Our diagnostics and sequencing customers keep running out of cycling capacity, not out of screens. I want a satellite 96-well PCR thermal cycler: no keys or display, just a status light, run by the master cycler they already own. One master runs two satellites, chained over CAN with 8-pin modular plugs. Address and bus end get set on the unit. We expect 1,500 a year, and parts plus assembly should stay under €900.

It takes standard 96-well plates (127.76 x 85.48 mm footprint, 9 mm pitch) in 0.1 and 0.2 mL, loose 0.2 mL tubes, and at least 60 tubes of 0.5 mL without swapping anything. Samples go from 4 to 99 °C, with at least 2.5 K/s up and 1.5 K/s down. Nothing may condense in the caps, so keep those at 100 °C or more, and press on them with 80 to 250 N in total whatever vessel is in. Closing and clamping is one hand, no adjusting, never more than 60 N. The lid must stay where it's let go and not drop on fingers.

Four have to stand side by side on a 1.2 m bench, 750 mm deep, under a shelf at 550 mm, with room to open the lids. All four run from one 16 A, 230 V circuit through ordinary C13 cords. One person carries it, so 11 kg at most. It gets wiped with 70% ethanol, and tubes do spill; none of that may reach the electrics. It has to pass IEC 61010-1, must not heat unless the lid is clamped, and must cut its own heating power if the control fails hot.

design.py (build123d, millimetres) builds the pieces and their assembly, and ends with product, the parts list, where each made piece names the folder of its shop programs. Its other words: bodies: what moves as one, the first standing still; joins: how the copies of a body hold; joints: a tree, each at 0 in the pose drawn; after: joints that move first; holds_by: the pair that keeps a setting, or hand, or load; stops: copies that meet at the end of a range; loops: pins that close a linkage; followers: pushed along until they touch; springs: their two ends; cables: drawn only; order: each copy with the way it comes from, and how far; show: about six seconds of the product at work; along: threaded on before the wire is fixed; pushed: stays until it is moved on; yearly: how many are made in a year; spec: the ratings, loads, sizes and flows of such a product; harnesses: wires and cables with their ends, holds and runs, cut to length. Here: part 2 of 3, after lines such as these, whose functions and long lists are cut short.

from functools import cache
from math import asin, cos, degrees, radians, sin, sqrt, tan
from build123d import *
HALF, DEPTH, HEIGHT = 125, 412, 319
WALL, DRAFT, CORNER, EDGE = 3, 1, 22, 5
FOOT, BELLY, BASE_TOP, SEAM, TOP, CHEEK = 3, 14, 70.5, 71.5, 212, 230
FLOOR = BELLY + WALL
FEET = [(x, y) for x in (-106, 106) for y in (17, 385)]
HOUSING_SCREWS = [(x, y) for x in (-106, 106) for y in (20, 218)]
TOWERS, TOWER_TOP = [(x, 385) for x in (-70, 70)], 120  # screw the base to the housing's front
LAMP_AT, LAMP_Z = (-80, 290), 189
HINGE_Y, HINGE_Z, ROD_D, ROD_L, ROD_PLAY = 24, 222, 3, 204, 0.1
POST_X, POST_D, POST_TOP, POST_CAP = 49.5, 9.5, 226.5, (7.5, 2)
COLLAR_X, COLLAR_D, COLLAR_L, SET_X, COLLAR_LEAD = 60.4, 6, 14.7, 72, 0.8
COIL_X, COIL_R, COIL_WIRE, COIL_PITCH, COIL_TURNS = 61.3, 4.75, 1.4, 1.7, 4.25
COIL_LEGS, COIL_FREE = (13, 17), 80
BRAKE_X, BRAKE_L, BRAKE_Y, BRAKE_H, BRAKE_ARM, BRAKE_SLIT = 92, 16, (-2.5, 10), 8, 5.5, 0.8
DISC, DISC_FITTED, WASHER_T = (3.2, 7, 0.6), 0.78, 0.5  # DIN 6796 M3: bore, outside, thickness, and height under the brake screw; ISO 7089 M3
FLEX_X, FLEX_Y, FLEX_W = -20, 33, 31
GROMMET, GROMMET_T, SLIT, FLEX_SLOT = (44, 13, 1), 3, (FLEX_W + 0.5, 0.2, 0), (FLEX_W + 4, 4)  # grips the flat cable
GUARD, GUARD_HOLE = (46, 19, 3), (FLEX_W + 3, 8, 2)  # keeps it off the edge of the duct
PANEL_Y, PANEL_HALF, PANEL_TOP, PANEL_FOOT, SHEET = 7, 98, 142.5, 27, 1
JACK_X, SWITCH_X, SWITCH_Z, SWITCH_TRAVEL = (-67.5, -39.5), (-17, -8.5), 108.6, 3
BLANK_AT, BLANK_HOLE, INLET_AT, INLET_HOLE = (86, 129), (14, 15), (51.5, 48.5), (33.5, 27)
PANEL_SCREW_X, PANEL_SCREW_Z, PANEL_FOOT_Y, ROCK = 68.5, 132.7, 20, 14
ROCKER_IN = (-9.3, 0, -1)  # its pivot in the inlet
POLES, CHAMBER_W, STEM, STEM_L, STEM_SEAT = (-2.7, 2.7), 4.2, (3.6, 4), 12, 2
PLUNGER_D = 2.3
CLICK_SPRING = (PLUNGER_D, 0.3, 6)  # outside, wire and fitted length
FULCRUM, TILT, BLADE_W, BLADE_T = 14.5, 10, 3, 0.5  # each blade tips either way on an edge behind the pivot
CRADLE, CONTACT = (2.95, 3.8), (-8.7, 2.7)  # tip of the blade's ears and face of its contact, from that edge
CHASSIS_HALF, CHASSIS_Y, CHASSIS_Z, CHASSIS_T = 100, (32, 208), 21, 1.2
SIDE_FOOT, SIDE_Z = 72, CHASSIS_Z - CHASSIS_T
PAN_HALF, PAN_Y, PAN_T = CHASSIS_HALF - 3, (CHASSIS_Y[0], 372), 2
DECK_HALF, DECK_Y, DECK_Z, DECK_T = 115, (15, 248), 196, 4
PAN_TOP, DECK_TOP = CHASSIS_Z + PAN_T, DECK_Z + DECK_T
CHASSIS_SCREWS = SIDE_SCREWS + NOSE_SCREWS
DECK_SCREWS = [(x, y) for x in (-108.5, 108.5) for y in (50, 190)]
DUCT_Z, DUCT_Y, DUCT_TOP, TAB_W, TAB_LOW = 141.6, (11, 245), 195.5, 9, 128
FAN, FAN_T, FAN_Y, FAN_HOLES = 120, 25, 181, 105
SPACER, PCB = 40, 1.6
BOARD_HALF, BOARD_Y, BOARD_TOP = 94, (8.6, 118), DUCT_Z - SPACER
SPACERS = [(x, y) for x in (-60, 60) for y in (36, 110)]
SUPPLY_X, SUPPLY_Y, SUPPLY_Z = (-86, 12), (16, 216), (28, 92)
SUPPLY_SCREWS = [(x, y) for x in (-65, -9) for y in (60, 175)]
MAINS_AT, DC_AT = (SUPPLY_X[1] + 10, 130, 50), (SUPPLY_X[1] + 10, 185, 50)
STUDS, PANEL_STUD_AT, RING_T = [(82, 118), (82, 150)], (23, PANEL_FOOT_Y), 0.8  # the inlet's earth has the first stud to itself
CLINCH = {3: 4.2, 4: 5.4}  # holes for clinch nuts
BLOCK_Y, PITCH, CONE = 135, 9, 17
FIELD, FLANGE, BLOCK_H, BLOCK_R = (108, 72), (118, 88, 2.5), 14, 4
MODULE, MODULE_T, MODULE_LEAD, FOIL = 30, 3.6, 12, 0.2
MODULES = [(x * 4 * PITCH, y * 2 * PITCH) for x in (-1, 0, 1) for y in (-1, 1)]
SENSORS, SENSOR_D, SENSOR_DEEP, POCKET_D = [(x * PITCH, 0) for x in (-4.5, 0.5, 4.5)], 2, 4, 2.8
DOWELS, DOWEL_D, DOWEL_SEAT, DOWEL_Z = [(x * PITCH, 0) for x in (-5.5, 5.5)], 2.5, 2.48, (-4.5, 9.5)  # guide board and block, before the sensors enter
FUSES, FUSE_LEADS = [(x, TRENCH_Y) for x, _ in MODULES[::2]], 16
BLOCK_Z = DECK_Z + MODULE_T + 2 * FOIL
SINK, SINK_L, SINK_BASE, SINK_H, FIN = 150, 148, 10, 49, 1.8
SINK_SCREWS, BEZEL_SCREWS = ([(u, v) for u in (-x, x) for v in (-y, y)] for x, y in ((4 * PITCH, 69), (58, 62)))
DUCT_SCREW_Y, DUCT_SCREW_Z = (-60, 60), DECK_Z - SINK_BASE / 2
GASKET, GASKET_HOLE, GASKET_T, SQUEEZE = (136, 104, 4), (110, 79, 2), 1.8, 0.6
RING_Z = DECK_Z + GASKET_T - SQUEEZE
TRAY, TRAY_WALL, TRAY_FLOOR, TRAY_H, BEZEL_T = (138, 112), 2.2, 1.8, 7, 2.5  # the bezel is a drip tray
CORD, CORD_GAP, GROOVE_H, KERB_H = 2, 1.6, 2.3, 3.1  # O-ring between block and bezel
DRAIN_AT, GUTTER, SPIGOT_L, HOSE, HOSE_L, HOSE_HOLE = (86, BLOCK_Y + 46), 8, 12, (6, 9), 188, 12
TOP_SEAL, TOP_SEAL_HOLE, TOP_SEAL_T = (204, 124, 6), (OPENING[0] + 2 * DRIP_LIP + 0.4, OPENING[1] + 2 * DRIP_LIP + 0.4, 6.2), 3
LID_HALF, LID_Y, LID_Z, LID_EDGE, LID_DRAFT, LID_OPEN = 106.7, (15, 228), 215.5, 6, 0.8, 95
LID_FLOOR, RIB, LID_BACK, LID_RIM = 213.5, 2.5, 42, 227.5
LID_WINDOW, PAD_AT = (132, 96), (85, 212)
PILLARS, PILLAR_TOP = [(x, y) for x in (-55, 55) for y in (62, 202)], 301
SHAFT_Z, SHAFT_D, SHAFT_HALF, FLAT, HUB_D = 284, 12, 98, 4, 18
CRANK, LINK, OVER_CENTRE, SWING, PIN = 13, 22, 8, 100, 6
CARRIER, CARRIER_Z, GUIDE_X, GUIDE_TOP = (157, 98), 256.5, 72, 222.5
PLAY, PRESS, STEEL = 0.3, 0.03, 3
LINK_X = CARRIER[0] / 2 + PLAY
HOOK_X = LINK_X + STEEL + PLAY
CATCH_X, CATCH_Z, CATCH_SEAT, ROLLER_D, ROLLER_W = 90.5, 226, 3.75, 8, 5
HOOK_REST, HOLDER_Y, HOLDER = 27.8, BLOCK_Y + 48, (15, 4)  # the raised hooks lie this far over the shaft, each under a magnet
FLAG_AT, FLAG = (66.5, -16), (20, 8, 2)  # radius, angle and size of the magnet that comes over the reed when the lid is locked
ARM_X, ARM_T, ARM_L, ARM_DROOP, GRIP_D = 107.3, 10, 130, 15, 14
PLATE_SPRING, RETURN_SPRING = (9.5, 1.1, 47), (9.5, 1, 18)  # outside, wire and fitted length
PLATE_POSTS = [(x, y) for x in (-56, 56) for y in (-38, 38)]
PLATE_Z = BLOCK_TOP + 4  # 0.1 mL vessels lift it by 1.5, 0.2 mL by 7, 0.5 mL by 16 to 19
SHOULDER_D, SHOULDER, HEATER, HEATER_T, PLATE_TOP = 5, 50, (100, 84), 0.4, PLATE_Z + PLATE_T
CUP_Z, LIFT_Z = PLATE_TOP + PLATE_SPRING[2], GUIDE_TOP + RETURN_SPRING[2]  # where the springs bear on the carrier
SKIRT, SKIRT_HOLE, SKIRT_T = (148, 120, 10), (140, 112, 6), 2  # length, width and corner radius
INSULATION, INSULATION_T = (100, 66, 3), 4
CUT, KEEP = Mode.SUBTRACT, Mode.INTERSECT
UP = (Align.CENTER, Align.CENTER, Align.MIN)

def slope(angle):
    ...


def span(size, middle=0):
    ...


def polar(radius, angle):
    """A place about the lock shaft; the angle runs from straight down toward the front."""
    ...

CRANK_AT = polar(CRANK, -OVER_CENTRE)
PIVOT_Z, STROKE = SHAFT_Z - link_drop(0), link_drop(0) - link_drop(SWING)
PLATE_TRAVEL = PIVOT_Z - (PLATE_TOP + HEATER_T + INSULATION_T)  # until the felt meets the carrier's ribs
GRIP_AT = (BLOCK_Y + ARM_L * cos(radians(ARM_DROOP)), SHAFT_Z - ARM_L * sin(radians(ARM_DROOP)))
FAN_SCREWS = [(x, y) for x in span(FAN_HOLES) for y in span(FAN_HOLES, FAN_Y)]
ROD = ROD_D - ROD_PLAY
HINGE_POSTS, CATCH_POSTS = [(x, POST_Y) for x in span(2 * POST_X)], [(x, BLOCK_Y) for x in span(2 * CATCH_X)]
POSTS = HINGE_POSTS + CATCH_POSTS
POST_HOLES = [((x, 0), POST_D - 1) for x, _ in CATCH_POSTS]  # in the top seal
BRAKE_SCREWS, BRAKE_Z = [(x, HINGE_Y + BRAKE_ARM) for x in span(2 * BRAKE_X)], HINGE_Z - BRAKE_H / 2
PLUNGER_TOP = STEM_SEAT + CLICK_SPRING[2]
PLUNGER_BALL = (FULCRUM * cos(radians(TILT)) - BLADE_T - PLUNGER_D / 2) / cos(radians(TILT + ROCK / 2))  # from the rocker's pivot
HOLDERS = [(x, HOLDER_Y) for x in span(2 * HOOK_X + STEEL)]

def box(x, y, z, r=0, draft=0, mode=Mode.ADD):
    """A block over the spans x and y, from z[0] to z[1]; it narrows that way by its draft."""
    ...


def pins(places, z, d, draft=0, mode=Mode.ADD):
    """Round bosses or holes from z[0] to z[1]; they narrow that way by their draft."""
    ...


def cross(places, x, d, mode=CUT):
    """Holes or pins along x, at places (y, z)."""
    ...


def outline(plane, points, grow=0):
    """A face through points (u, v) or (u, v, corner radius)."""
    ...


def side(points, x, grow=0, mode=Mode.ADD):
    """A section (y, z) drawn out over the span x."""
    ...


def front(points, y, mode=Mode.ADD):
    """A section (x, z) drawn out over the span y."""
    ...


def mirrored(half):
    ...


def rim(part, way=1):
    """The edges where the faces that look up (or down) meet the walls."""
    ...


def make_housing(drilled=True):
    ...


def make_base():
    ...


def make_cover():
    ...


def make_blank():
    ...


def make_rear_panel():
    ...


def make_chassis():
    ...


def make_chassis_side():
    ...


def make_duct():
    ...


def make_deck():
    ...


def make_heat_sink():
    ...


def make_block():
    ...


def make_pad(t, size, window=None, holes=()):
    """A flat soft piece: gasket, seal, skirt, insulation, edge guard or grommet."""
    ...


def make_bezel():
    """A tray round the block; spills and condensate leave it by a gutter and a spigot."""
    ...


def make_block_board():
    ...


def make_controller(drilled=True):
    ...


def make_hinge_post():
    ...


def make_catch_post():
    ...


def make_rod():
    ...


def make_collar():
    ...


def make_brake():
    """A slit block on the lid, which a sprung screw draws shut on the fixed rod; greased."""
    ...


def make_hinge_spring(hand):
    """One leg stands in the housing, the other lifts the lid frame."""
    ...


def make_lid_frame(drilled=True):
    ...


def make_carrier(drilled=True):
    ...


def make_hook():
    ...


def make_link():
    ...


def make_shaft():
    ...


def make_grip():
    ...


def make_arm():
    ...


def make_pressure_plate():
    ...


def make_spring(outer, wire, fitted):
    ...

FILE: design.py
# Bought parts

def make_pan_screw(d, length):
    head, high = {3: (5.6, 2.4), 3.5: (6.6, 2.9), 4: (8, 3.1)}[d]
    with BuildPart() as screw:
        pins([(0, 0)], (0, high), head)
        fillet(rim(screw.part), 0.55 * high)
        pins([(0, 0)], (0, -length), d)
        for x, y in ((d, d / 4), (d / 4, d)):
            box(span(x), span(y), (high, high / 3), mode=CUT)
    return screw.part


def make_socket_screw(d, length, head=0, high=0, shoulder=0):
    """A cap screw, a shoulder screw, or without a head a set screw."""
    with BuildPart() as screw:
        pins([(0, 0)], (0, -length), d)
        if head:
            pins([(0, 0)], (0, high), head)
        if shoulder:
            pins([(0, 0)], (0, -shoulder), SHOULDER_D - 0.02)
        with BuildSketch(Plane.XY.offset(high)):
            RegularPolygon(d * (0.4 if head else 0.25), 6, major_radius=False)
        extrude(amount=-d / 2, mode=CUT)
    return screw.part


def make_round(d, z, bore=0, bevel=0):
    """A dowel, washer, stud, magnet or foot."""
    with BuildPart() as part:
        pins([(0, 0)], z, d)
        if bevel:
            chamfer(part.edges().filter_by(GeomType.CIRCLE), bevel)
        if bore:
            pins([(0, 0)], z, bore, mode=CUT)
    return part.part


def make_disc_spring():
    """A conical washer as fitted, its rim on z = 0."""
    bore, outside, t = DISC
    with BuildPart() as disc:
        revolve(outline(Plane.XZ, [(outside / 2, 0), (outside / 2, t), (bore / 2, DISC_FITTED), (bore / 2, DISC_FITTED - t)]), Axis.Z)
    return disc.part


def make_block_magnet():
    with BuildPart() as magnet:
        Box(*FLAG, align=UP)
        chamfer(magnet.edges(), 0.2)
    return magnet.part


def make_lock_nut():
    with BuildPart() as nut:
        with BuildSketch():
            RegularPolygon(3.5, 6, major_radius=False)
        extrude(amount=3.2)
        pins([(0, 0)], (3.2, 5), 6.6, 15)
        pins([(0, 0)], (0, 5), 4, mode=CUT)
    return nut.part


def make_button_screw():
    with BuildPart() as screw:
        pins([(0, 0)], (0, 1.65), 5.7)
        fillet(rim(screw.part), 1.3)
        pins([(0, 0)], (0, -12), 3)
        with BuildSketch(Plane.XY.offset(1.65)):
            RegularPolygon(1, 6, major_radius=False)
        extrude(amount=-1.2, mode=CUT)
    return screw.part


def make_follower_stud():
    """The stud of a cam follower; its roller runs between the two collars."""
    with BuildPart() as stud:
        for z, d in (((0, -8), 4), ((0, 0.5), 6.5), ((0, ROLLER_W + 1), 5), ((ROLLER_W + 0.6, ROLLER_W + 1.1), 6.5)):
            pins([(0, 0)], z, d)
        with BuildSketch(Plane.XY.offset(ROLLER_W + 1.1)):
            RegularPolygon(1.25, 6, major_radius=False)
        extrude(amount=-2.5, mode=CUT)
    return stud.part


def make_o_ring():
    """Stretched round the block's flange."""
    path = RectangleRounded(FLANGE[0] + CORD_GAP, FLANGE[1] + CORD_GAP, BLOCK_R + CORD_GAP / 2).wire()
    with BuildPart() as ring:
        with BuildSketch(Plane(path @ 0, z_dir=path % 0)):
            Circle(CORD / 2)
        sweep(path=path)
    return ring.part


def make_lamp():
    with BuildPart() as lamp:
        pins([(0, 0)], (0, 1), 5.8)
        pins([(0, 0)], (1, 6.1), 5)
        with Locations((0, 0, 6.1)):
            Sphere(2.5)
        box(span(3), span(0.5), (0, -4))
    return lamp.part


def make_thermal_fuse():
    with BuildPart() as fuse:
        cross([(0, 1.4)], span(9), 2.5, Mode.ADD)
        cross([(0, 1.4)], span(FUSE_LEADS), 0.6, Mode.ADD)
        pins([(x, 0) for x in span(FUSE_LEADS)], (0, 1.8), 0.8)
    return fuse.part


def make_spacer():
    with BuildPart() as spacer:
        with BuildSketch():
            RegularPolygon(2.75, 6, major_radius=False)
        extrude(amount=SPACER)
        for ends in ((0, 9), (SPACER, SPACER - 9)):
            pins([(0, 0)], ends, 3, mode=CUT)
    return spacer.part


def make_clinch_nut(d):
    body, high = {3: (6.3, 1.5), 4: (7.9, 2)}[d]
    with BuildPart() as nut:
        pins([(0, 0)], (0, high), body)
        pins([(0, 0)], (0, -0.9), CLINCH[d])
        pins([(0, 0)], (-0.9, high), d, mode=CUT)
    return nut.part


def make_guide_pin():
    with BuildPart() as pin:
        add(make_round(PIN, (0, 60), 0, 0.6))
        pins([(0, 0)], (1, GUIDE_TOP - LID_FLOOR), PIN + 0.08)
    return pin.part


def make_tile(high, leads=False):
    """A Peltier module or its graphite foil."""
    with BuildPart() as tile:
        box(span(MODULE), span(MODULE), (0, high))
        pins([(0, 0)], (0, high), 5, mode=CUT)
        for x in span(2 * MODULE_LEAD) * leads:
            low = RING_Z + PCB - DECK_Z - FOIL
            box(span(1.5, x), (MODULE / 2, MODULE / 2 + 5), (low, low + 1.2), 0.5)  # AWG20 lead in its solder
    return tile.part


def make_sensor():
    with BuildPart() as sensor:
        box(span(4), span(1.2), (0, 0.5))
        pins([(0, 0)], (0.5, BLOCK_Z + SENSOR_DEEP - RING_Z - PCB), SENSOR_D)
    return sensor.part


def make_heater():
    with BuildPart() as heater:
        box(span(HEATER[0]), span(HEATER[1]), (0, HEATER_T), 2)
        box(span(FLEX_W + 5, FLEX_X), (-HEATER[1] / 2, 6 - HEATER[1] / 2), (0, 3))  # socket
        box(span(12), span(5, HEATER[1] / 2 - 4), (0, 4), 1)  # thermal fuse
    return heater.part


def make_fan():
    with BuildPart() as fan:
        box(span(FAN), span(FAN), (0, FAN_T), 6)
        pins([(0, 0)], (0, FAN_T), FAN - 4, mode=CUT)
        pins([(x, y - FAN_Y) for x, y in FAN_SCREWS], (0, FAN_T), 4.5, mode=CUT)
        pins([(0, 0)], (2, FAN_T), 42)
        for x, y in ((FAN - 2, 4), (4, FAN - 2)):
            box(span(x), span(y), (FAN_T - 3, FAN_T))
        with PolarLocations(36, 7):
            with Locations(Location((0, 0, 11), (35, 0, 0))):
                Box(38, 22, 1.2)
    return fan.part


def make_supply_frame():
    (x0, x1), (z0, z1) = SUPPLY_X, SUPPLY_Z
    with BuildPart() as frame:
        front([(x0, z1), (x0, z0), (x1, z0), (x1, z1), (x1 - 8, z1), (x1 - 8, z0 + 2), (x0 + 2, z0 + 2), (x0 + 2, z1)], SUPPLY_Y)
        box((x1 - 6, x1 - 2), SUPPLY_Y, (z0 + 2, z1), mode=CUT)
        box(SUPPLY_X, SUPPLY_Y, (z1 - 0.8, z1))  # its cover
        pins(SUPPLY_SCREWS, (z0, PAN_TOP), 8)
        pins(SUPPLY_SCREWS, (z0 + 2, CHASSIS_Z), 4, mode=CUT)
        box((-62, -40), (SUPPLY_Y[0] + 2, 130), (z0 + 2, z1))  # its cooler
        for _, y, z in (MAINS_AT, DC_AT):
            box((x1, MAINS_AT[0]), span(30, y), span(14, z))  # terminal blocks
    return frame.part


def make_supply_board():
    low = SUPPLY_Z[0] + 2
    with BuildPart() as board:
        box((SUPPLY_X[0] + 2, SUPPLY_X[1] - 8), SUPPLY_Y, (low, low + 3))
        box((-62, -40), (SUPPLY_Y[0] + 2, 130), (low, low + 3), mode=CUT)
        pins(SUPPLY_SCREWS, (low, low + 3), 6, mode=CUT)
        pins([(-72, 75), (-72, 100), (-20, 120), (-20, 150), (-60, 150)], (low + 3, low + 40), 20)
    return board.part


def make_transformer():
    with BuildPart() as coil:
        low = SUPPLY_Z[0] + 5
        front([(-29, low), (-3, low), (-3, low + 51, 12), (-29, low + 51, 12)], (SUPPLY_Y[0] + 4, SUPPLY_Y[0] + 50))
    return coil.part


def pole_chamber():
    """The room of one pole, about the rocker's pivot; its floor has the blade's rest, the fulcrum and the fixed contact."""
    with BuildPart() as chamber:
        side([(-10.8, 0), (-10.8, -FULCRUM - 3), (0, -FULCRUM), (6, -FULCRUM - 6 * slope(TILT)), (6, 0)], span(CHAMBER_W))
        with Locations(Location((0, 0, -FULCRUM), (TILT, 0, 0))):
            pins([(0, CONTACT[0])], (CONTACT[1], -3), 2.5, mode=CUT)
    return chamber.part


def make_inlet():
    """IEC 60320 C14 beside its rocker; z points out of the panel."""
    (w, h), mouth, floor = INLET_HOLE, 7, -6.1
    with BuildPart() as inlet:
        box(span(w + 1.5), span(h + 1.5), (0, 2), 1.2)
        box(span(w - 0.2), span(h - 0.2), (0, -24))
        for s in (-1, 1):
            front([(s * (w / 2 - 1), -SHEET - 0.05), (s * (w / 2 + 0.5), -SHEET - 0.05), (s * (w / 2 - 0.1), -7), (s * (w / 2 - 1), -7)], span(8))
        socket = [(-1.6, -12.1, 2), (10, -12.1), (14.7, -7), (14.7, 7), (10, 12.1), (-1.6, 12.1, 2)]
        extrude(outline(Plane.XY.offset(2), socket), -17, mode=CUT)
        for x, y, tip in ((mouth - 2.5, -7, -2), (mouth - 2.5, 7, -2), (mouth + 1.5, 0, 1)):
            box(span(4, x), span(2, y), (-15, tip))
        box(span(11, ROCKER_IN[0]), span(22), (2, floor), 0.8, mode=CUT)
        box(span(2 * POLES[1] - CHAMBER_W, ROCKER_IN[0]), (-9, -5), (floor, -4))  # the rocker's stop when off
        with Locations([Pos(ROCKER_IN) * Pos(X=x) for x in POLES]):
            add(pole_chamber(), mode=CUT)
        cross([ROCKER_IN[1:]], span(11, ROCKER_IN[0]), 2, Mode.ADD)
    return inlet.part


def make_rocker():
    with BuildPart() as rocker:
        side([(-9, -3), (9, -3), (8.5, 6, 1), (0, 4, 12), (-9, 3.4, 1)], span(9))
        cross([(0, 0)], span(9), 2.1)
        with Locations([Location((x, 0, 0), (ROCK / 2, 0, 0)) for x in POLES]):  # a bored stem for each plunger
            box(span(STEM[0]), span(STEM[1]), (-STEM_SEAT, -STEM_L))
            pins([(0, 0)], (-STEM_SEAT, -STEM_L), PLUNGER_D + 0.1, mode=CUT)
    return rocker.part


def make_plunger():
    with BuildPart() as plunger:
        Sphere(PLUNGER_D / 2)
        pins([(0, 0)], (0, PLUNGER_BALL - PLUNGER_TOP), PLUNGER_D)
    return plunger.part


def make_contact_blade():
    """A cradle that snaps over as the plunger passes the fulcrum; by its ears the stem frees it if it sticks."""
    (y, z), t, end = CRADLE, BLADE_T, CONTACT[0] - 1.2
    with BuildPart() as blade:
        side([(y + t, 0, 2 * t), (y + t, z), (y, z), (y, t, t), (-y, t, t), (-y, z), (end, z), (end, z - t), (-y - t, z - t), (-y - t, 0, 2 * t)], span(BLADE_W))
        pins([(0, CONTACT[0])], (CONTACT[1], z - t), 2)
    return blade.part


def make_jack():
    """8P8C modular socket, latch down; the mouth lies at y = 0."""
    with BuildPart() as jack:
        box(span(16), (0, 17.8), (0, 14.2), 0.4)
        front(mirrored([(2, 1.6), (2, 3), (3.2, 3), (3.2, 4.8), (5.95, 4.8), (5.95, 11.7)]), (0, 13), CUT)
    return jack.part


def make_switch():
    with BuildPart() as switch:
        box(span(7.6), (0, 9), (0, 13))
        box(span(4.6), (0, 4), span(4.5 + SWITCH_TRAVEL, SWITCH_Z - BOARD_TOP), mode=CUT)
    return switch.part


def make_slider():
    with BuildPart() as slider:
        box(span(4.4), (-1.5, 3.9), span(4.5), 0.5)
    return slider.part


def place(x, y, z, turn=(0, 0, 0)):
    return Location((x, y, z), turn)


DOWN, REAR = (180, 0, 0), (90, 0, 0)
ACROSS = Plane.YZ.location  # x to the front, y up, z along the hinge


def outward(s, x, y, z):
    """A place on the left (-1) or right (1) side, with z pointing out."""
    return place(s * x, y, z, (0, s * 90, 0))


def on_handle(s, x):
    return place(s * x, BLOCK_Y, SHAFT_Z, (-ARM_DROOP, 0, 0)) * Plane((0, 0, 0), (0, 1, 0), (s, 0, 0)).location


def in_stem(x, deep):
    """A place in one of the rocker's stems, so far from the pivot."""
    return place(*ROCKER_AT, REAR) * Rot(X=ROCK / 2) * Pos(x, 0, -deep)


SIDES = (-1, 1)
ROCKER_AT = (INLET_AT[0] + ROCKER_IN[0], PANEL_Y - ROCKER_IN[2], INLET_AT[1])
FULCRUMS = [(ROCKER_AT[0] + x, ROCKER_AT[1] + FULCRUM, ROCKER_AT[2]) for x in POLES]
CRANK_Y, CRANK_Z = BLOCK_Y + CRANK_AT[0], SHAFT_Z + CRANK_AT[1]

if __name__ == "__main__":
    m3_short, m3, m4, m4_long = make_pan_screw(3, 6), make_pan_screw(3, 8), make_pan_screw(4, 8), make_pan_screw(4, 12)
    chassis_screw, fan_screw, cover_screw = make_pan_screw(4, 10), make_pan_screw(4, 30), make_pan_screw(3.5, 13)
    hinge_post, catch_post, brake, hook, fuse = make_hinge_post(), make_catch_post(), make_brake(), make_hook(), make_thermal_fuse()
    followers = [outward(s, CATCH_X - CATCH_SEAT, BLOCK_Y, CATCH_Z) * Rot(180, 0, 0) for s in SIDES]
    nut3, nut4, spring_washer, return_spring = make_clinch_nut(3), make_clinch_nut(4), make_round(DISC[1], (0, DISC[2]), DISC[0]), make_spring(*RETURN_SPRING)
    studs = [(place(*STUDS[0], CHASSIS_Z), PAN_T, 1), (place(*STUDS[1], CHASSIS_Z), PAN_T, 2), (place(*PANEL_STUD_AT, FLOOR), SHEET, 1)]  # sheet, and ring terminals
    foot, collar, gasket, spacer = make_round(12, (0, -FOOT)), make_collar(), make_pad(GASKET_T, GASKET, GASKET_HOLE), make_spacer()
    foil, module, sensor, washer = make_tile(FOIL), make_tile(MODULE_T, True), make_sensor(), make_round(7, (0, 0.5), 3.2)
    clamp_screw, post_screw, set_screw = make_socket_screw(3, 20, 5.5, 3), make_socket_screw(4, 12, 7, 4), make_socket_screw(3, 3)
    crank_pin, guide_pin = make_round(PIN, (0, 8), 0, 0.6), make_guide_pin()
    shoulder_screw, spring = make_socket_screw(4, SHOULDER + 5, 9, 4, SHOULDER), make_spring(*PLATE_SPRING)
    jack, switch, slider, link, arm = make_jack(), make_switch(), make_slider(), make_link(), make_arm()
    chassis_side, bumper, sink_under = make_chassis_side(), make_round(6, (0, TOP - LID_FLOOR)), DECK_Z - SINK_BASE
    assembly = Compound(children=[
        place(0, 0, 0) * make_base(),  # Base-1
        *[place(x, y, FOOT) * foot for x, y in FEET],  # Foot
        *[at * chassis_side for at in (place(0, sum(CHASSIS_Y), 0, (0, 0, 180)), place(0, 0, 0))],  # Chassis side
        *[place(x, y, DECK_Z - CHASSIS_T, DOWN) * nut4 for x, y in DECK_SCREWS],  # Deck nut
        place(0, 0, 0) * make_chassis(),  # Chassis-1
        *[place(x, y, PAN_TOP) * nut4 for x, y in CHASSIS_SCREWS],  # Chassis nut
        *[place(x, y, SIDE_Z - WALL, DOWN) * chassis_screw for x, y in CHASSIS_SCREWS],  # Chassis screw
        place(0, 0, 0) * make_supply_frame(),  # Power supply-1
        place(0, 0, 0) * make_supply_board(),  # Supply card-1
        place(0, 0, 0) * make_transformer(),  # Supply transformer-1
        *[place(x, y, CHASSIS_Z, DOWN) * m4 for x, y in SUPPLY_SCREWS],  # Supply screw
        *[at * make_round(4, (0, 12)) for at, *_ in studs],  # Earth stud
        *[at * Pos(Z=t) * make_round(8, (0, RING_T), 4.3) for at, t, _ in studs],  # Earth washer
        *[at * Pos(Z=t + (1 + rings) * RING_T) * make_lock_nut() for at, t, rings in studs],  # Earth nut
        place(0, BLOCK_Y, DECK_Z) * make_heat_sink(),  # Heat sink-1
        *[place(x, BLOCK_Y + y, DECK_Z + DOWEL_Z[0]) * make_round(DOWEL_D, (0, DOWEL_Z[1] - DOWEL_Z[0]), 0, 0.25) for x, y in DOWELS],  # Stack dowel
        *[place(0, BLOCK_Y, z) * gasket for z in (DECK_Z, RING_Z + PCB)],  # Gasket
        place(0, BLOCK_Y, RING_Z) * make_block_board(),  # Block board-1
        *[place(x, BLOCK_Y + y, RING_Z + PCB) * sensor for x, y in SENSORS],  # Block sensor
        *[place(x, BLOCK_Y + y, RING_Z + PCB) * fuse for x, y in FUSES],  # Thermal fuse
        *[place(x, BLOCK_Y + y, z) * foil for z in (DECK_Z, BLOCK_Z - FOIL) for x, y in MODULES],  # Thermal pad
        *[place(x, BLOCK_Y + y, DECK_Z + FOIL, (0, 0, 180 * (y < 0))) * module for x, y in MODULES],  # Peltier module
        place(0, BLOCK_Y, BLOCK_Z) * make_block(),  # Block-1
        *[place(x, BLOCK_Y + y, sink_under - 0.5) * washer for x, y in MODULES],  # Insulating washer
        *[place(x, BLOCK_Y + y, sink_under - 1.1) * spring_washer for x, y in MODULES],  # Spring washer
        *[place(x, BLOCK_Y + y, sink_under - 1.1, DOWN) * clamp_screw for x, y in MODULES],  # Stack screw
        place(0, BLOCK_Y, BLOCK_Z + GROOVE_H / 2) * make_o_ring(),  # Block seal-1
        place(0, BLOCK_Y, BLOCK_Z) * make_bezel(),  # Bezel-1
        *[place(x, BLOCK_Y + y, BLOCK_Z + BEZEL_T) * m3_short for x, y in BEZEL_SCREWS],  # Bezel screw
        place(*DRAIN_AT, BELLY - 3) * make_round(HOSE[1], (0, HOSE_L), HOSE[0]),  # Drain hose-1
        place(0, 0, DECK_Z) * make_deck(),  # Deck-1
        *[place(x, BLOCK_Y + y, DECK_TOP) * m4_long for x, y in SINK_SCREWS],  # Sink screw
        *[place(x, y, DECK_TOP) * m4 for x, y in DECK_SCREWS],  # Deck screw
        *[place(x, y, DECK_TOP) * hinge_post for x, y in HINGE_POSTS],  # Hinge post
        *[place(x, y, DECK_TOP, (0, 0, 180 * (x < 0))) * catch_post for x, y in CATCH_POSTS],  # Catch post
        *[place(x, y, DECK_Z - 1) * make_round(12, (0, 1), 4.3) for x, y in POSTS],  # Post washer
        *[place(x, y, DECK_Z - 1, DOWN) * post_screw for x, y in POSTS],  # Post screw
        *[at * make_follower_stud() for at in followers],  # Catch stud
        *[at * make_round(ROLLER_D, (0.55, ROLLER_W + 0.55), 5.05, 0.2) for at in followers],  # Catch roller
        place(0, 0, 0) * make_duct(),  # Duct-1
        place(FLEX_X, FLEX_Y, DUCT_Z + SHEET) * make_pad(GROMMET_T, GUARD, GUARD_HOLE),  # Edge guard-1
        *[place(x, y, DUCT_Z + SHEET) * nut4 for x, y in FAN_SCREWS],  # Fan nut
        *[place(s * PANEL_SCREW_X, PANEL_Y + 2 * SHEET, PANEL_SCREW_Z, (-90, 0, 0)) * nut3 for s in SIDES],  # Tab nut
        *[outward(s, SINK / 2 + SHEET, BLOCK_Y + y, DUCT_SCREW_Z) * m4 for s in SIDES for y in DUCT_SCREW_Y],  # Duct screw
        place(0, FAN_Y, DUCT_Z - FAN_T) * make_fan(),  # Fan-1
        *[place(x, y, DUCT_Z - FAN_T, DOWN) * fan_screw for x, y in FAN_SCREWS],  # Fan screw
        *[place(x, y, BOARD_TOP) * spacer for x, y in SPACERS],  # Spacer
        *[place(x, y, DUCT_Z + SHEET) * m3 for x, y in SPACERS],  # Spacer screw
        place(0, 0, BOARD_TOP - PCB) * make_controller(),  # Controller board-1
        *[place(x, y, BOARD_TOP - PCB, DOWN) * m3 for x, y in SPACERS],  # Board screw
        place(JACK_X[0], PANEL_Y + 0.5, BOARD_TOP) * jack,  # Bus in socket-1
        place(JACK_X[1], PANEL_Y + 0.5, BOARD_TOP) * jack,  # Bus out socket-1
        *[place(x, BOARD_Y[0], BOARD_TOP) * switch for x in SWITCH_X],  # Slide switch
        *[place(x, BOARD_Y[0], SWITCH_Z + SWITCH_TRAVEL / 2) * slider for x in SWITCH_X],  # Slider
        place(0, 0, 0) * make_housing(),  # Housing-1
        place(0, BLOCK_Y, TOP - WALL - TOP_SEAL_T) * make_pad(TOP_SEAL_T, TOP_SEAL, TOP_SEAL_HOLE, POST_HOLES),  # Top seal-1
        place(*LAMP_AT, LAMP_Z) * make_lamp(),  # Status lamp-1
        place(FLEX_X, FLEX_Y, DECK_TOP) * make_pad(GROMMET_T, GROMMET, SLIT),  # Grommet-1
        *[place(x, y, TOWER_TOP - WALL, DOWN) * cover_screw for x, y in TOWERS],  # Case screw
        *[place(x, y, DECK_TOP + WALL) * m3 for x, y in HOUSING_SCREWS],  # Housing screw
        place(0, 0, 0) * make_rear_panel(),  # Rear panel-1
        *[place(s * PANEL_SCREW_X, PANEL_FOOT_Y, FLOOR + SHEET) * nut3 for s in SIDES],  # Panel nut
        *[place(s * PANEL_SCREW_X, PANEL_Y, PANEL_SCREW_Z, REAR) * m3_short for s in SIDES],  # Panel screw
        *[place(s * PANEL_SCREW_X, PANEL_FOOT_Y, BELLY, DOWN) * m3_short for s in SIDES],  # Panel screw
        place(BLANK_AT[0], PANEL_Y, BLANK_AT[1], REAR) * make_blank(),  # Blank-1
        place(INLET_AT[0], PANEL_Y, INLET_AT[1], REAR) * make_inlet(),  # Mains inlet-1
        place(*ROCKER_AT, REAR) * make_rocker(),  # Rocker-1
        *[in_stem(x, PLUNGER_TOP) * make_spring(*CLICK_SPRING) for x in POLES],  # Rocker spring
        *[in_stem(x, PLUNGER_BALL) * make_plunger() for x in POLES],  # Rocker plunger
        *[place(*at, REAR) * Rot(X=-TILT) * make_contact_blade() for at in FULCRUMS],  # Contact blade
        outward(1, 0, HINGE_Y, HINGE_Z) * make_rod(),  # Hinge rod-1
        *[place(s * COLLAR_X, HINGE_Y, HINGE_Z) * Plane((0, 0, 0), (0, -1, 0), (s, 0, 0)).location * collar for s in SIDES],  # Collar
        *[place(s * SET_X, HINGE_Y - ROD / 2 - 3, HINGE_Z, REAR) * set_screw for s in SIDES],  # Set screw
        *[place(s * POST_X, HINGE_Y + ROD / 2 + 4, HINGE_Z, (-90, 0, 0)) * make_socket_screw(4, 4) for s in SIDES],  # Rod screw
        place(-COIL_X, HINGE_Y, HINGE_Z) * make_hinge_spring(-1),  # Left hinge spring-1
        place(COIL_X, HINGE_Y, HINGE_Z) * make_hinge_spring(1),  # Right hinge spring-1
        place(0, 0, 0) * make_lid_frame(),  # Lid frame-1
        place(0, BLOCK_Y, LID_FLOOR - SKIRT_T) * make_pad(SKIRT_T, SKIRT, SKIRT_HOLE),  # Skirt-1
        *[place(s * PAD_AT[0], PAD_AT[1], LID_FLOOR) * bumper for s in SIDES],  # Bumper
        *[place(s * BRAKE_X, HINGE_Y, HINGE_Z) * brake for s in SIDES],  # Hinge brake
        *[place(x, y, LID_FLOOR + RIB) * make_round(DISC[1], (0, WASHER_T), DISC[0]) for x, y in BRAKE_SCREWS],  # Brake washer
        *[place(x, y, LID_FLOOR + RIB - DISC_FITTED, (turn, 0, 0)) * make_disc_spring() for turn in (0, 180) for x, y in BRAKE_SCREWS],  # Brake spring
        *[place(x, y, LID_FLOOR + RIB - 2 * DISC_FITTED, DOWN) * make_button_screw() for x, y in BRAKE_SCREWS],  # Brake screw
        *[place(s * GUIDE_X, BLOCK_Y, LID_FLOOR) * guide_pin for s in SIDES],  # Guide pin

        *[place(s * GUIDE_X, BLOCK_Y, GUIDE_TOP) * return_spring for s in SIDES],  # Return spring
        place(0, 0, 0) * make_cover(),  # Lid cover-1
        *[place(x, y, HEIGHT - WALL - HOLDER[1]) * make_round(HOLDER[0], (0, HOLDER[1]), 0, 0.2) for x, y in HOLDERS],  # Handle magnet
        *[place(x, y, PILLAR_TOP - WALL, DOWN) * cover_screw for x, y in PILLARS],  # Cover screw
        place(0, BLOCK_Y, 0) * make_carrier(),  # Carrier-1
        place(0, BLOCK_Y, PLATE_Z) * make_pressure_plate(),  # Pressure plate-1
        place(0, BLOCK_Y, PLATE_TOP) * make_heater(),  # Lid heater-1
        place(0, BLOCK_Y, PLATE_TOP + HEATER_T) * make_pad(INSULATION_T, INSULATION),  # Insulation-1
        *[place(x, BLOCK_Y + y, PLATE_TOP) * spring for x, y in PLATE_POSTS],  # Plate spring
        *[place(x, BLOCK_Y + y, PLATE_TOP + SHOULDER) * shoulder_screw for x, y in PLATE_POSTS],  # Shoulder screw
        on_handle(1, 0) * make_shaft(),  # Lock shaft-1
        *[place(x, BLOCK_Y, SHAFT_Z) * ACROSS * hook for x in (-HOOK_X - STEEL, HOOK_X)],  # Hook
        place(-HOOK_X, BLOCK_Y, SHAFT_Z) * ACROSS * Pos(polar(*FLAG_AT)) * Rot(Z=FLAG_AT[1]) * make_block_magnet(),  # Magnet-1
        *[outward(s, HOOK_X + STEEL - 8, CRANK_Y, CRANK_Z) * crank_pin for s in SIDES],  # Crank pin
        *[place(x, (CRANK_Y + BLOCK_Y) / 2, (CRANK_Z + PIVOT_Z) / 2, (-degrees(asin(CRANK_AT[0] / LINK)), 0, 0)) * ACROSS * link for x in (-LINK_X - STEEL, LINK_X)],  # Link
        *[on_handle(s, ARM_X) * arm for s in SIDES],  # Handle arm
        outward(1, 0, *GRIP_AT) * make_grip(),  # Handle grip-1
        *[outward(s, x + WALL, *axis) * m4_long for s in SIDES for x, axis in ((SHAFT_HALF + PLAY, (BLOCK_Y, SHAFT_Z)), (ARM_X, GRIP_AT))],  # Handle screw
    ])


def each(name, *numbers):
    """The copies of a piece: each("Foot", 4), or each("Foot", 3, 4) from the third to the fourth."""
    return [f"{name}-{k}" for k in range(numbers[0] if len(numbers) > 1 else 1, numbers[-1] + 1)]


def made(name, material, finish, **more):
    return {name: {"folder": name.lower().replace(" ", "_"), "material": material, "finish": finish, **more}}


def bought(name, kind, finish=None, **more):
    return {name: {"bought": kind, **({"finish": finish} if finish else {}), **more}}


def thread(d, pitch, start, end, male=True):
    return {"male": male, "d": d, "pitch": pitch, "from": start, "to": end}


def put(copies, way=None, travel=40, **more):
    return {"put": [copies] if isinstance(copies, str) else copies, **({"from": way, "travel": travel} if way else {}), **more}


def sideways(name, count, travel):
    """The first half of the copies goes in from the left, the rest from the right."""
    return [put(each(name, count // 2), LEFT, travel), put(each(name, count // 2 + 1, count), RIGHT, travel)]


def group(name, way, travel, *steps):
    return [{"group": name, "steps": list(steps)}, put("@" + name, way, travel)]


ABOVE, BELOW, LEFT, RIGHT, BEHIND = (0, 0, 1), (0, 0, -1), (-1, 0, 0), (1, 0, 0), (0, -1, 0)
FOLLOWER = "stainless cam follower 8 x 5 with M4 stud"
SUPPLY = "covered U-channel power supply 230 V to 24 V 600 W with input fuses and filter"
INLET = "snap-in IEC C14 inlet 250 V 10 A with two-pole rocker switch, operating force 5 N (plunger springs: free length 9.5, 1.0 N/mm)"
SWITCH, CONICAL = "right-angle slide switch with detent", "conical spring washer DIN 6796 M3"
FRONT, GRIP_POINT = (0, 1, 0), (0, *GRIP_AT)
INLET_BACK, SOCKET_AT = (INLET_AT[0] + 5, PANEL_Y + 24, INLET_AT[1]), (FLEX_X, BLOCK_Y - HEATER[1] / 2, PLATE_TOP + 1.5)
EARTH = "1 mm2 green-yellow"
CLINCHED = {"Chassis side-1": each("Deck nut", 2), "Chassis side-2": each("Deck nut", 3, 4), "Chassis-1": each("Chassis nut", 6) + each("Earth stud", 2),
            "Duct-1": each("Fan nut", 4) + each("Tab nut", 2), "Rear panel-1": [*each("Panel nut", 2), "Earth stud-3"]}
HINGE = ["Left hinge spring-1", "Right hinge spring-1", *[[brake, "Hinge rod-1"] for brake in each("Hinge brake", 2)], *each("Brake spring", 4)]
CLICK = [*each("Rocker spring", 2), *[[f"Rocker plunger-{k}", f"Contact blade-{k}"] for k in (1, 2)]]
LOCK = [*each("Plate spring", 4), *each("Return spring", 2), *each("Handle magnet", 2), "the PCR plate under the pressure plate"]


def act(name, joint, start, end, grip, at, by, curve):
    return {"act": name, "joint": joint, "from": start, "to": end, "grip": grip, "at": at, "hold": "Base-1", "by": by, "curve": curve, "source": "worked"}


def plug(board, ref, **more):
    return {"board": f"{board} board-1", "ref": ref, **more}


product = {
    "name": "96-well PCR thermal cycler",
    "yearly": 1500,
    "pieces": {
        **made("Base", "PC-ABS V0", "#7f8382 plastic"),
        **made("Housing", "PC-ABS V0", "#dddddb plastic"),
        **made("Lid cover", "PC-ABS V0", "#cfcfcd plastic"),
        **made("Blank", "PA6", "#9a9795 plastic"),
        **made("Lid frame", "PBT-GF30 V0", "#4c4c52 plastic"),
        **made("Carrier", "PBT-GF30 V0", "#4c4c52 plastic"),
        **made("Handle arm", "PA6-GF30", "#7f8382 plastic"),
        **made("Bezel", "PPS-GF40", "black plastic"),
        **made("Rear panel", "stainless steel 304", "stainless steel"),
        **made("Chassis", "galvanised steel DX51D", "zinc steel"),
        **made("Chassis side", "galvanised steel DX51D", "zinc steel"),
        **made("Duct", "galvanised steel DX51D", "zinc steel"),
        **made("Deck", "aluminium 5052-H32", "aluminium"),
        **made("Heat sink", "aluminium 6063-T6", "aluminium"),
        **made("Block", "aluminium 6061-T6", "aluminium"),
        **made("Pressure plate", "aluminium 6061-T6", "aluminium"),
        **made("Handle grip", "aluminium 6061-T6", "aluminium"),
        **made("Hinge post", "stainless steel 303", "stainless steel"),
        **made("Catch post", "stainless steel 303", "stainless steel"),
        **made("Hinge rod", "stainless steel 420", "stainless steel"),
        **made("Collar", "stainless steel 303", "stainless steel", threads=[thread(3, 0.5, (COLLAR_D / 2, 0, SET_X - COLLAR_X), (ROD_D / 2, 0, SET_X - COLLAR_X), False)]),
        **made("Hinge brake", "phosphor bronze", "bronze"),
        **made("Lock shaft", "stainless steel 303", "stainless steel"),
        **made("Hook", "alloy steel 42CrMo4", "zinc steel"),  # from quenched and tempered sheet; the pins are greased
        **made("Link", "structural steel S355", "zinc steel"),
        **made("Left hinge spring", "stainless spring steel 301", "#b3a48c steel", flexible=True),
        **made("Right hinge spring", "stainless spring steel 301", "#b3a48c steel", flexible=True),
        **made("Plate spring", "spring steel", "steel"),
        **made("Return spring", "spring steel", "steel"),
        **made("Gasket", "foam", "#b5452f rubber"),  # closed-cell silicone sponge
        **made("Top seal", "foam", "#b5452f rubber"),  # closed-cell silicone sponge
        **made("Edge guard", "rubber", "black rubber"),
        **made("Skirt", "foam", "black rubber"),
        **made("Insulation", "felt", "#c9b98a felt"),  # aramid felt
        **made("Controller board", "FR4", "green"),
        **made("Block board", "FR4", "green"),
        **bought("Power supply", SUPPLY, "aluminium", grams=650, threads=[thread(4, 0.7, (*p, PAN_TOP), (*p, SUPPLY_Z[0] + 2), False) for p in SUPPLY_SCREWS]),
        **bought("Supply card", SUPPLY, "#12301f plastic", grams=400),  # frame, card and transformer come as one unit
        **bought("Supply transformer", SUPPLY, "#d9d48a plastic", grams=300),
        **bought("Mains inlet", INLET, "#17171b plastic", grams=22),
        **bought("Rocker", INLET, "#26262e plastic", grams=2),
        **bought("Rocker spring", INLET, "steel", material="spring steel", grams=0.04),
        **bought("Rocker plunger", INLET, "white plastic", material="PA6", grams=0.03),
        **bought("Contact blade", INLET, "brass", material="brass C260", grams=0.25),
        **bought("Slide switch", SWITCH, "#3a3a3c plastic", grams=1.5),
        **bought("Slider", SWITCH, "black plastic", grams=0.2),
        **bought("Bus in socket", "RJ45 socket, right-angle", "#1c1c26 plastic", grams=4),
        **bought("Bus out socket", "RJ45 socket, right-angle, shielded", "nickel", grams=5),
        **bought("Fan", "axial fan 120 x 25, 24 V 5 W, four wires with tacho and PWM", "black plastic", grams=160),
        **bought("Peltier module", "Peltier module 30 x 30 with centre hole, edges and hole sealed, 200 C solder, 12 V 6.5 A", "white plastic", material="alumina ceramic", grams=14),
        **bought("Thermal pad", "self-adhesive graphite thermal pad 30 x 30 x 0.2", "dark grey paint", material="graphite", grams=0.3),
        **bought("Block sensor", "Pt1000 temperature sensor 2 x 5", "white plastic", grams=0.1),  # set in thermal paste
        **bought("Thermal fuse", "thermal fuse 133 C 1 A, 2.5 x 9", "white plastic", grams=0.2),  # set in thermal paste
        **bought("Magnet", "neodymium block magnet 20 x 8 x 2, N42H, poles on its large faces", "nickel", grams=2.4),
        **bought("Status lamp", "LED 5", "#3fbf5a plastic"),
        **bought("Catch stud", FOLLOWER, "stainless steel", material="stainless steel 440C", threads=[thread(4, 0.7, (0, 0, 0), (0, 0, -8))]),  # with thread lock
        **bought("Catch roller", FOLLOWER, "stainless steel", material="stainless steel 440C"),
        **bought("Block seal", "O-ring 126 x 2, silicone", "#b5452f rubber", material="silicone"),
        **bought("Drain hose", "silicone hose 6 x 9", "#e8e4dc rubber", material="silicone"),
        **bought("Foot", "FOOT 12x3", "#9a9795 rubber"),
        **bought("Post washer", "large washer ISO 7093 M4", "stainless steel", material="stainless steel 304"),
        **bought("Lid heater", "polyimide foil heater 24 V 100 W with Pt1000 sensor, thermal fuse and FFC socket", "#b5651d plastic", grams=12),
        **bought("Earth washer", "toothed lock washer DIN 6798 A M4", "zinc steel", material="spring steel"),  # the ring terminals lie between it and the nut
        **bought("Insulating washer", "glass-epoxy washer 3.2 x 7 x 0.5", "#c9c48a plastic", material="FR4"),
        **bought("Spring washer", CONICAL, "blackened steel", material="spring steel"),  # drawn flat
        **bought("Brake spring", f"{CONICAL}, 425 N at {DISC_FITTED} high, 0.85 free", "blackened steel", material="spring steel"),  # two rim to rim on each screw
        **bought("Grommet", "self-adhesive slit grommet for flat cable 31 wide", "black rubber", material="rubber"),
        **bought("Guide pin", "dowel pin 6 x 60 with a knurled end", "stainless steel", material="stainless steel 304"),
        **bought("Spacer", "hexagon spacer M3 x 40, female at both ends", "nickel", material="brass", threads=[
            thread(3, 0.5, (0, 0, SPACER), (0, 0, SPACER - 9), False), thread(3, 0.5, (0, 0, 0), (0, 0, 9), False)]),
        **bought("Shoulder screw", "shoulder screw 5 x 50, M4 x 5, thread lock", "stainless steel", material="stainless steel 304", threads=[
            thread(4, 0.7, (0, 0, -SHOULDER), (0, 0, -SHOULDER - 5))]),
        **{name: {"bought": kind} for kind, names in {
            "ISO7045 M3x6": ["Panel screw", "Bezel screw"], "ISO7045 M3x8": ["Board screw", "Spacer screw", "Housing screw"],
            "ISO7045 M4x8": ["Supply screw", "Deck screw", "Duct screw"], "ISO7045 M4x10": ["Chassis screw"],
            "ISO7045 M4x30": ["Fan screw"], "TAPPING 3.5x13": ["Cover screw", "Case screw"], "ISO4762 M3x20": ["Stack screw"],
            "ISO7045 M4x12": ["Handle screw", "Sink screw"], "ISO4762 M4x12": ["Post screw"],  # these go in with thread lock
            "ISO4026 M3x3": ["Set screw"], "ISO4026 M4x4": ["Rod screw"], "ISO7380 M3x12": ["Brake screw"],  # and these
            "CLINCH M3": ["Tab nut", "Panel nut"], "CLINCH M4": ["Chassis nut", "Deck nut", "Fan nut"],  # hardened kinds in the stainless panel
            "STUD M4x12": ["Earth stud"], "ISO10511 M4": ["Earth nut"], "ISO7089 M3": ["Brake washer"], "ISO2338 2.5x14": ["Stack dowel"], "ISO2338 6x8": ["Crank pin"],
            "FOOT 6x1.5": ["Bumper"], "MAGNET 15x4": ["Handle magnet"]}.items() for name in names}},
    "bodies": {
        "frame": ["Base-1"],
        "lid": ["Lid frame-1", "Lid cover-1", "Skirt-1", *each("Bumper", 2), *each("Guide pin", 2), *each("Return spring", 2), *each("Cover screw", 4),
                *each("Handle magnet", 2), *each("Hinge brake", 2), *each("Brake washer", 2), *each("Brake spring", 4), *each("Brake screw", 2)],
        "handle": ["Lock shaft-1", "Handle grip-1", "Magnet-1", *each("Hook", 2), *each("Crank pin", 2), *each("Handle arm", 2), *each("Handle screw", 4)],
        "left link": ["Link-1"], "right link": ["Link-2"], "carrier": ["Carrier-1"], "left roller": ["Catch roller-1"], "right roller": ["Catch roller-2"],
        "plate": ["Pressure plate-1", "Lid heater-1", "Insulation-1", *each("Shoulder screw", 4), *each("Plate spring", 4)],
        **{f"plunger {k}": [f"Rocker plunger-{k}"] for k in (1, 2)}, **{f"blade {k}": [f"Contact blade-{k}"] for k in (1, 2)},
        "rocker": ["Rocker-1", *each("Rocker spring", 2)], "address": ["Slider-1"], "termination": ["Slider-2"]},
    "joins": [
        *[[foot, "Base-1", "glue"] for foot in each("Foot", 4)],
        *[[part, sheet, "press"] for sheet, parts in CLINCHED.items() for part in parts],  # clinched
        ["Blank-1", "Rear panel-1", "snap"], ["Mains inlet-1", "Rear panel-1", "snap"], ["Edge guard-1", "Duct-1", "glue"], ["Grommet-1", "Deck-1", "glue"],
        ["Top seal-1", "Housing-1", "glue"], ["Status lamp-1", "Housing-1", "glue"], ["Drain hose-1", "Bezel-1", "press"],
        *[[part, "Block board-1", "solder"] for part in each("Block sensor", 3) + each("Thermal fuse", 3) + each("Peltier module", 6)],
        *[[part, "Controller board-1", "solder"] for part in ("Bus in socket-1", "Bus out socket-1", *each("Slide switch", 2))],
        *[[dowel, "Heat sink-1", "press"] for dowel in each("Stack dowel", 2)],
        *[[f"Crank pin-{k}", f"Hook-{k}", "press"] for k in (1, 2)],
        *[[pin, "Lid frame-1", "press"] for pin in each("Guide pin", 2)],
        *[[part, "Lid frame-1", "glue"] for part in ("Skirt-1", *each("Bumper", 2))],
        *[[magnet, "Lid cover-1", "glue"] for magnet in each("Handle magnet", 2)], ["Magnet-1", "Hook-1", "glue"],
        ["Lid heater-1", "Pressure plate-1", "glue"], ["Insulation-1", "Lid heater-1", "glue"]],
    "joints": [
        {"name": "lid", "type": "hinge", "on": "frame", "moves": "lid", "at": (0, HINGE_Y, HINGE_Z), "axis": RIGHT, "range": (0, LID_OPEN), "after": {"handle": SWING},
         "holds_by": ["Hinge brake-2", "Hinge rod-1"]},
        *[{"name": body, "type": "hinge", "on": "frame", "moves": body, "at": (s * (HOOK_X + STEEL / 2), BLOCK_Y, CATCH_Z), "axis": RIGHT}
          for s, body in zip(SIDES, ("left roller", "right roller"))],
        {"name": "handle", "type": "hinge", "on": "lid", "moves": "handle", "at": (0, BLOCK_Y, SHAFT_Z), "axis": RIGHT, "range": (0, SWING)},
        *[{"name": body, "type": "hinge", "on": "handle", "moves": body, "at": (s * (LINK_X + STEEL / 2), CRANK_Y, CRANK_Z), "axis": RIGHT}
          for s, body in zip(SIDES, ("left link", "right link"))],
        {"name": "carrier", "type": "slide", "on": "lid", "moves": "carrier", "at": (GUIDE_X, BLOCK_Y, CARRIER_Z), "axis": ABOVE, "range": (-0.2, STROKE)},  # lowest at dead centre
        {"name": "plate", "type": "slide", "on": "carrier", "moves": "plate", "at": (0, BLOCK_Y, CARRIER_Z), "axis": ABOVE, "range": (0, PLATE_TRAVEL)},
        {"name": "rocker", "type": "hinge", "on": "frame", "moves": "rocker", "at": ROCKER_AT, "axis": RIGHT, "range": (-ROCK, 0), "holds_by": ["Rocker plunger-1", "Contact blade-1"]},
        *[{"name": f"plunger {k}", "type": "slide", "on": "rocker", "moves": f"plunger {k}", "at": in_stem(x, PLUNGER_TOP).position,
           "axis": in_stem(x, 0).z_axis.direction, "range": (0, 1)} for k, x in enumerate(POLES, 1)],
        *[{"name": f"blade {k}", "type": "hinge", "on": "frame", "moves": f"blade {k}", "at": at, "axis": RIGHT, "range": (0, 2 * TILT)} for k, at in enumerate(FULCRUMS, 1)],
        *[{"name": body, "type": "slide", "on": "frame", "moves": body, "at": (x, BOARD_Y[0], SWITCH_Z), "axis": BELOW, "range": (0, SWITCH_TRAVEL),
           "holds_by": [f"Slider-{k}", f"Slide switch-{k}"]} for k, x, body in zip((1, 2), SWITCH_X, ("address", "termination"))]],
    "loops": [{"between": [body, "carrier"], "at": (s * (LINK_X + STEEL / 2), BLOCK_Y, PIVOT_Z), "axis": RIGHT} for s, body in zip(SIDES, ("left link", "right link"))],
    "followers": [
        *[{"joint": f"blade {k}", "between": [f"Contact blade-{k}", "Rocker-1"], "pushed": True} for k in (1, 2)],
        *[{"joint": f"plunger {k}", "between": [f"Rocker plunger-{k}", f"Contact blade-{k}"], "toward": -1} for k in (1, 2)]],
    "stops": [
        *[{"joint": "rocker", "at": at, "between": ["Rocker-1", "Mains inlet-1"]} for at in (0, -ROCK)],
        {"joint": "lid", "at": 0, "between": ["Bumper-1", "Housing-1"]}, {"joint": "lid", "at": LID_OPEN, "between": ["Lid cover-1", "Housing-1"]},
        {"joint": "handle", "at": 0, "between": ["Hook-2", "Catch roller-2"]}, {"joint": "handle", "at": SWING, "between": ["Hook-2", "Lid cover-1"]},
        {"joint": "plate", "at": 0, "between": ["Shoulder screw-1", "Carrier-1"]}, {"joint": "plate", "at": PLATE_TRAVEL, "between": ["Insulation-1", "Carrier-1"]}],
    "springs": [
        *[{"copy": f"Rocker spring-{k}", "from": [f"plunger {k}", in_stem(x, PLUNGER_TOP).position], "to": ["rocker", in_stem(x, STEM_SEAT).position]} for k, x in enumerate(POLES, 1)],
        *[{"copy": f"Plate spring-{k}", "from": ["plate", (x, BLOCK_Y + y, PLATE_TOP)], "to": ["carrier", (x, BLOCK_Y + y, CUP_Z)]} for k, (x, y) in enumerate(PLATE_POSTS, 1)],
        *[{"copy": f"Return spring-{k}", "from": ["lid", (x, BLOCK_Y, GUIDE_TOP)], "to": ["carrier", (x, BLOCK_Y, LIFT_Z)]} for k, x in enumerate(span(2 * GUIDE_X), 1)],
        *[{"copy": f"{name} hinge spring-1", "from": ["frame", (s * COIL_X, HINGE_Y - COIL_R, HINGE_Z - COIL_LEGS[0])],
           "to": ["lid", (s * (COIL_X + COIL_PITCH * COIL_TURNS), HINGE_Y + COIL_LEGS[1], HINGE_Z + COIL_R)]} for s, name in zip(SIDES, ("Left", "Right"))]],
    "order": [
        put("Base-1"), put(each("Foot", 4), BELOW),
        *[step for wall in each("Chassis side", 2) for step in group(wall.lower(), ABOVE, 80, put(wall), put(CLINCHED[wall], BELOW))],
        *group("chassis", ABOVE, 190, put("Chassis-1"), put(each("Chassis nut", 6), ABOVE), put(each("Earth stud", 2), BELOW),
               put(["Power supply-1", "Supply card-1", "Supply transformer-1"], ABOVE), put(each("Supply screw", 4), BELOW), put(each("Earth washer", 2), ABOVE)),
        put(each("Chassis screw", 6), BELOW), put(each("Earth nut", 2), ABOVE),
        *group("thermal unit", ABOVE, 200, put("Heat sink-1"), put(each("Stack dowel", 2), ABOVE), put("Gasket-1", ABOVE),
               *group("block board", ABOVE, 20, put("Block board-1"), put(each("Block sensor", 3) + each("Thermal fuse", 3), ABOVE)),
               put(each("Thermal pad", 6), ABOVE), put(each("Peltier module", 6), ABOVE), put(each("Thermal pad", 7, 12), ABOVE), put("Gasket-2", ABOVE), put("Block-1", ABOVE),
               *[put(each(name, 6), BELOW, 70) for name in ("Insulating washer", "Spring washer", "Stack screw")], put("Block seal-1", ABOVE),
               *group("deck", ABOVE, 40, put("Deck-1"), put([*each("Hinge post", 2), *each("Catch post", 2), "Grommet-1"], ABOVE),
                      put(each("Post washer", 4), BELOW), put(each("Post screw", 4), BELOW)),
               put(each("Sink screw", 4), ABOVE), put("Bezel-1", ABOVE), put(each("Bezel screw", 4), ABOVE), put("Drain hose-1", BELOW),
               *group("duct", BELOW, 70, put("Duct-1"), put(each("Fan nut", 4), ABOVE), put(each("Tab nut", 2), FRONT, 10), put("Fan-1", BELOW),
                      put(each("Fan screw", 4), BELOW), put(each("Spacer", 4), BELOW), put(each("Spacer screw", 4), ABOVE), put("Edge guard-1", ABOVE),
                      *group("controller", BELOW, 40, put("Controller board-1"), put(["Bus in socket-1", "Bus out socket-1"], ABOVE),
                             *[put([f"Slide switch-{k}", f"Slider-{k}"], ABOVE) for k in (1, 2)]),
                      put(each("Board screw", 4), BELOW)),
               *sideways("Duct screw", 4, 50)),
        put(each("Deck screw", 4), ABOVE), *group("housing", ABOVE, 170, put("Housing-1"), put(["Top seal-1", "Status lamp-1"], BELOW)),
        put(each("Housing screw", 4), ABOVE), put(each("Case screw", 2), BELOW, 120),
        put(["Catch stud-1", "Catch roller-1"], RIGHT, 20), put(["Catch stud-2", "Catch roller-2"], LEFT, 20), put(each("Rod screw", 2), FRONT, 10),
        put(["Left hinge spring-1", "Right hinge spring-1"], ABOVE), *sideways("Collar", 2, 16),
        # the lid goes on upright, where its springs are slack, with its handle raised, its brakes loose and its flat cable plugged
        *group("lid", ABOVE, 60, put("Lid frame-1"), put(["Skirt-1", *each("Bumper", 2)], BELOW), put(each("Guide pin", 2), ABOVE, 100),
               put(each("Hinge brake", 2), ABOVE), put(each("Brake washer", 2), BELOW), put(each("Brake spring", 2), BELOW), put(each("Brake spring", 3, 4), BELOW),
               put(each("Brake screw", 2), BELOW), put(each("Return spring", 2), ABOVE, 100),
               *group("lock", ABOVE, 110, put("Pressure plate-1"), put("Lid heater-1", ABOVE), put("Insulation-1", ABOVE), put(each("Plate spring", 4), ABOVE),
                      put("Carrier-1", ABOVE), put(each("Shoulder screw", 4), ABOVE, 60), *sideways("Link", 2, 20),
                      *group("left crank", LEFT, 30, put("Hook-1"), put(["Crank pin-1", "Magnet-1"], RIGHT)), put("Lock shaft-1", RIGHT, 200),
                      *group("right crank", RIGHT, 30, put("Hook-2"), put("Crank pin-2", LEFT))),
               *group("cover", ABOVE, 110, put("Lid cover-1"), put(each("Handle magnet", 2), BELOW, 110)), put(each("Cover screw", 4), BELOW, 110), *sideways("Handle arm", 2, 40),
               put("Handle grip-1", FRONT), *sideways("Handle screw", 4, 40)),
        put("Hinge rod-1", RIGHT, 220), put(each("Set screw", 2), BEHIND),  # then, with the lid open, the rod screws and the brakes are tightened
        *group("rear panel", BEHIND, 50, put("Rear panel-1"), put(each("Panel nut", 2), ABOVE), put("Earth stud-3", BELOW), put("Earth washer-3", ABOVE),
               put("Blank-1", BEHIND), put(["Mains inlet-1", "Rocker-1", *each("Rocker spring", 2), *each("Rocker plunger", 2), *each("Contact blade", 2)], BEHIND), put("Earth nut-3", ABOVE)),
        put(each("Panel screw", 2), BEHIND), put(each("Panel screw", 3, 4), BELOW)],
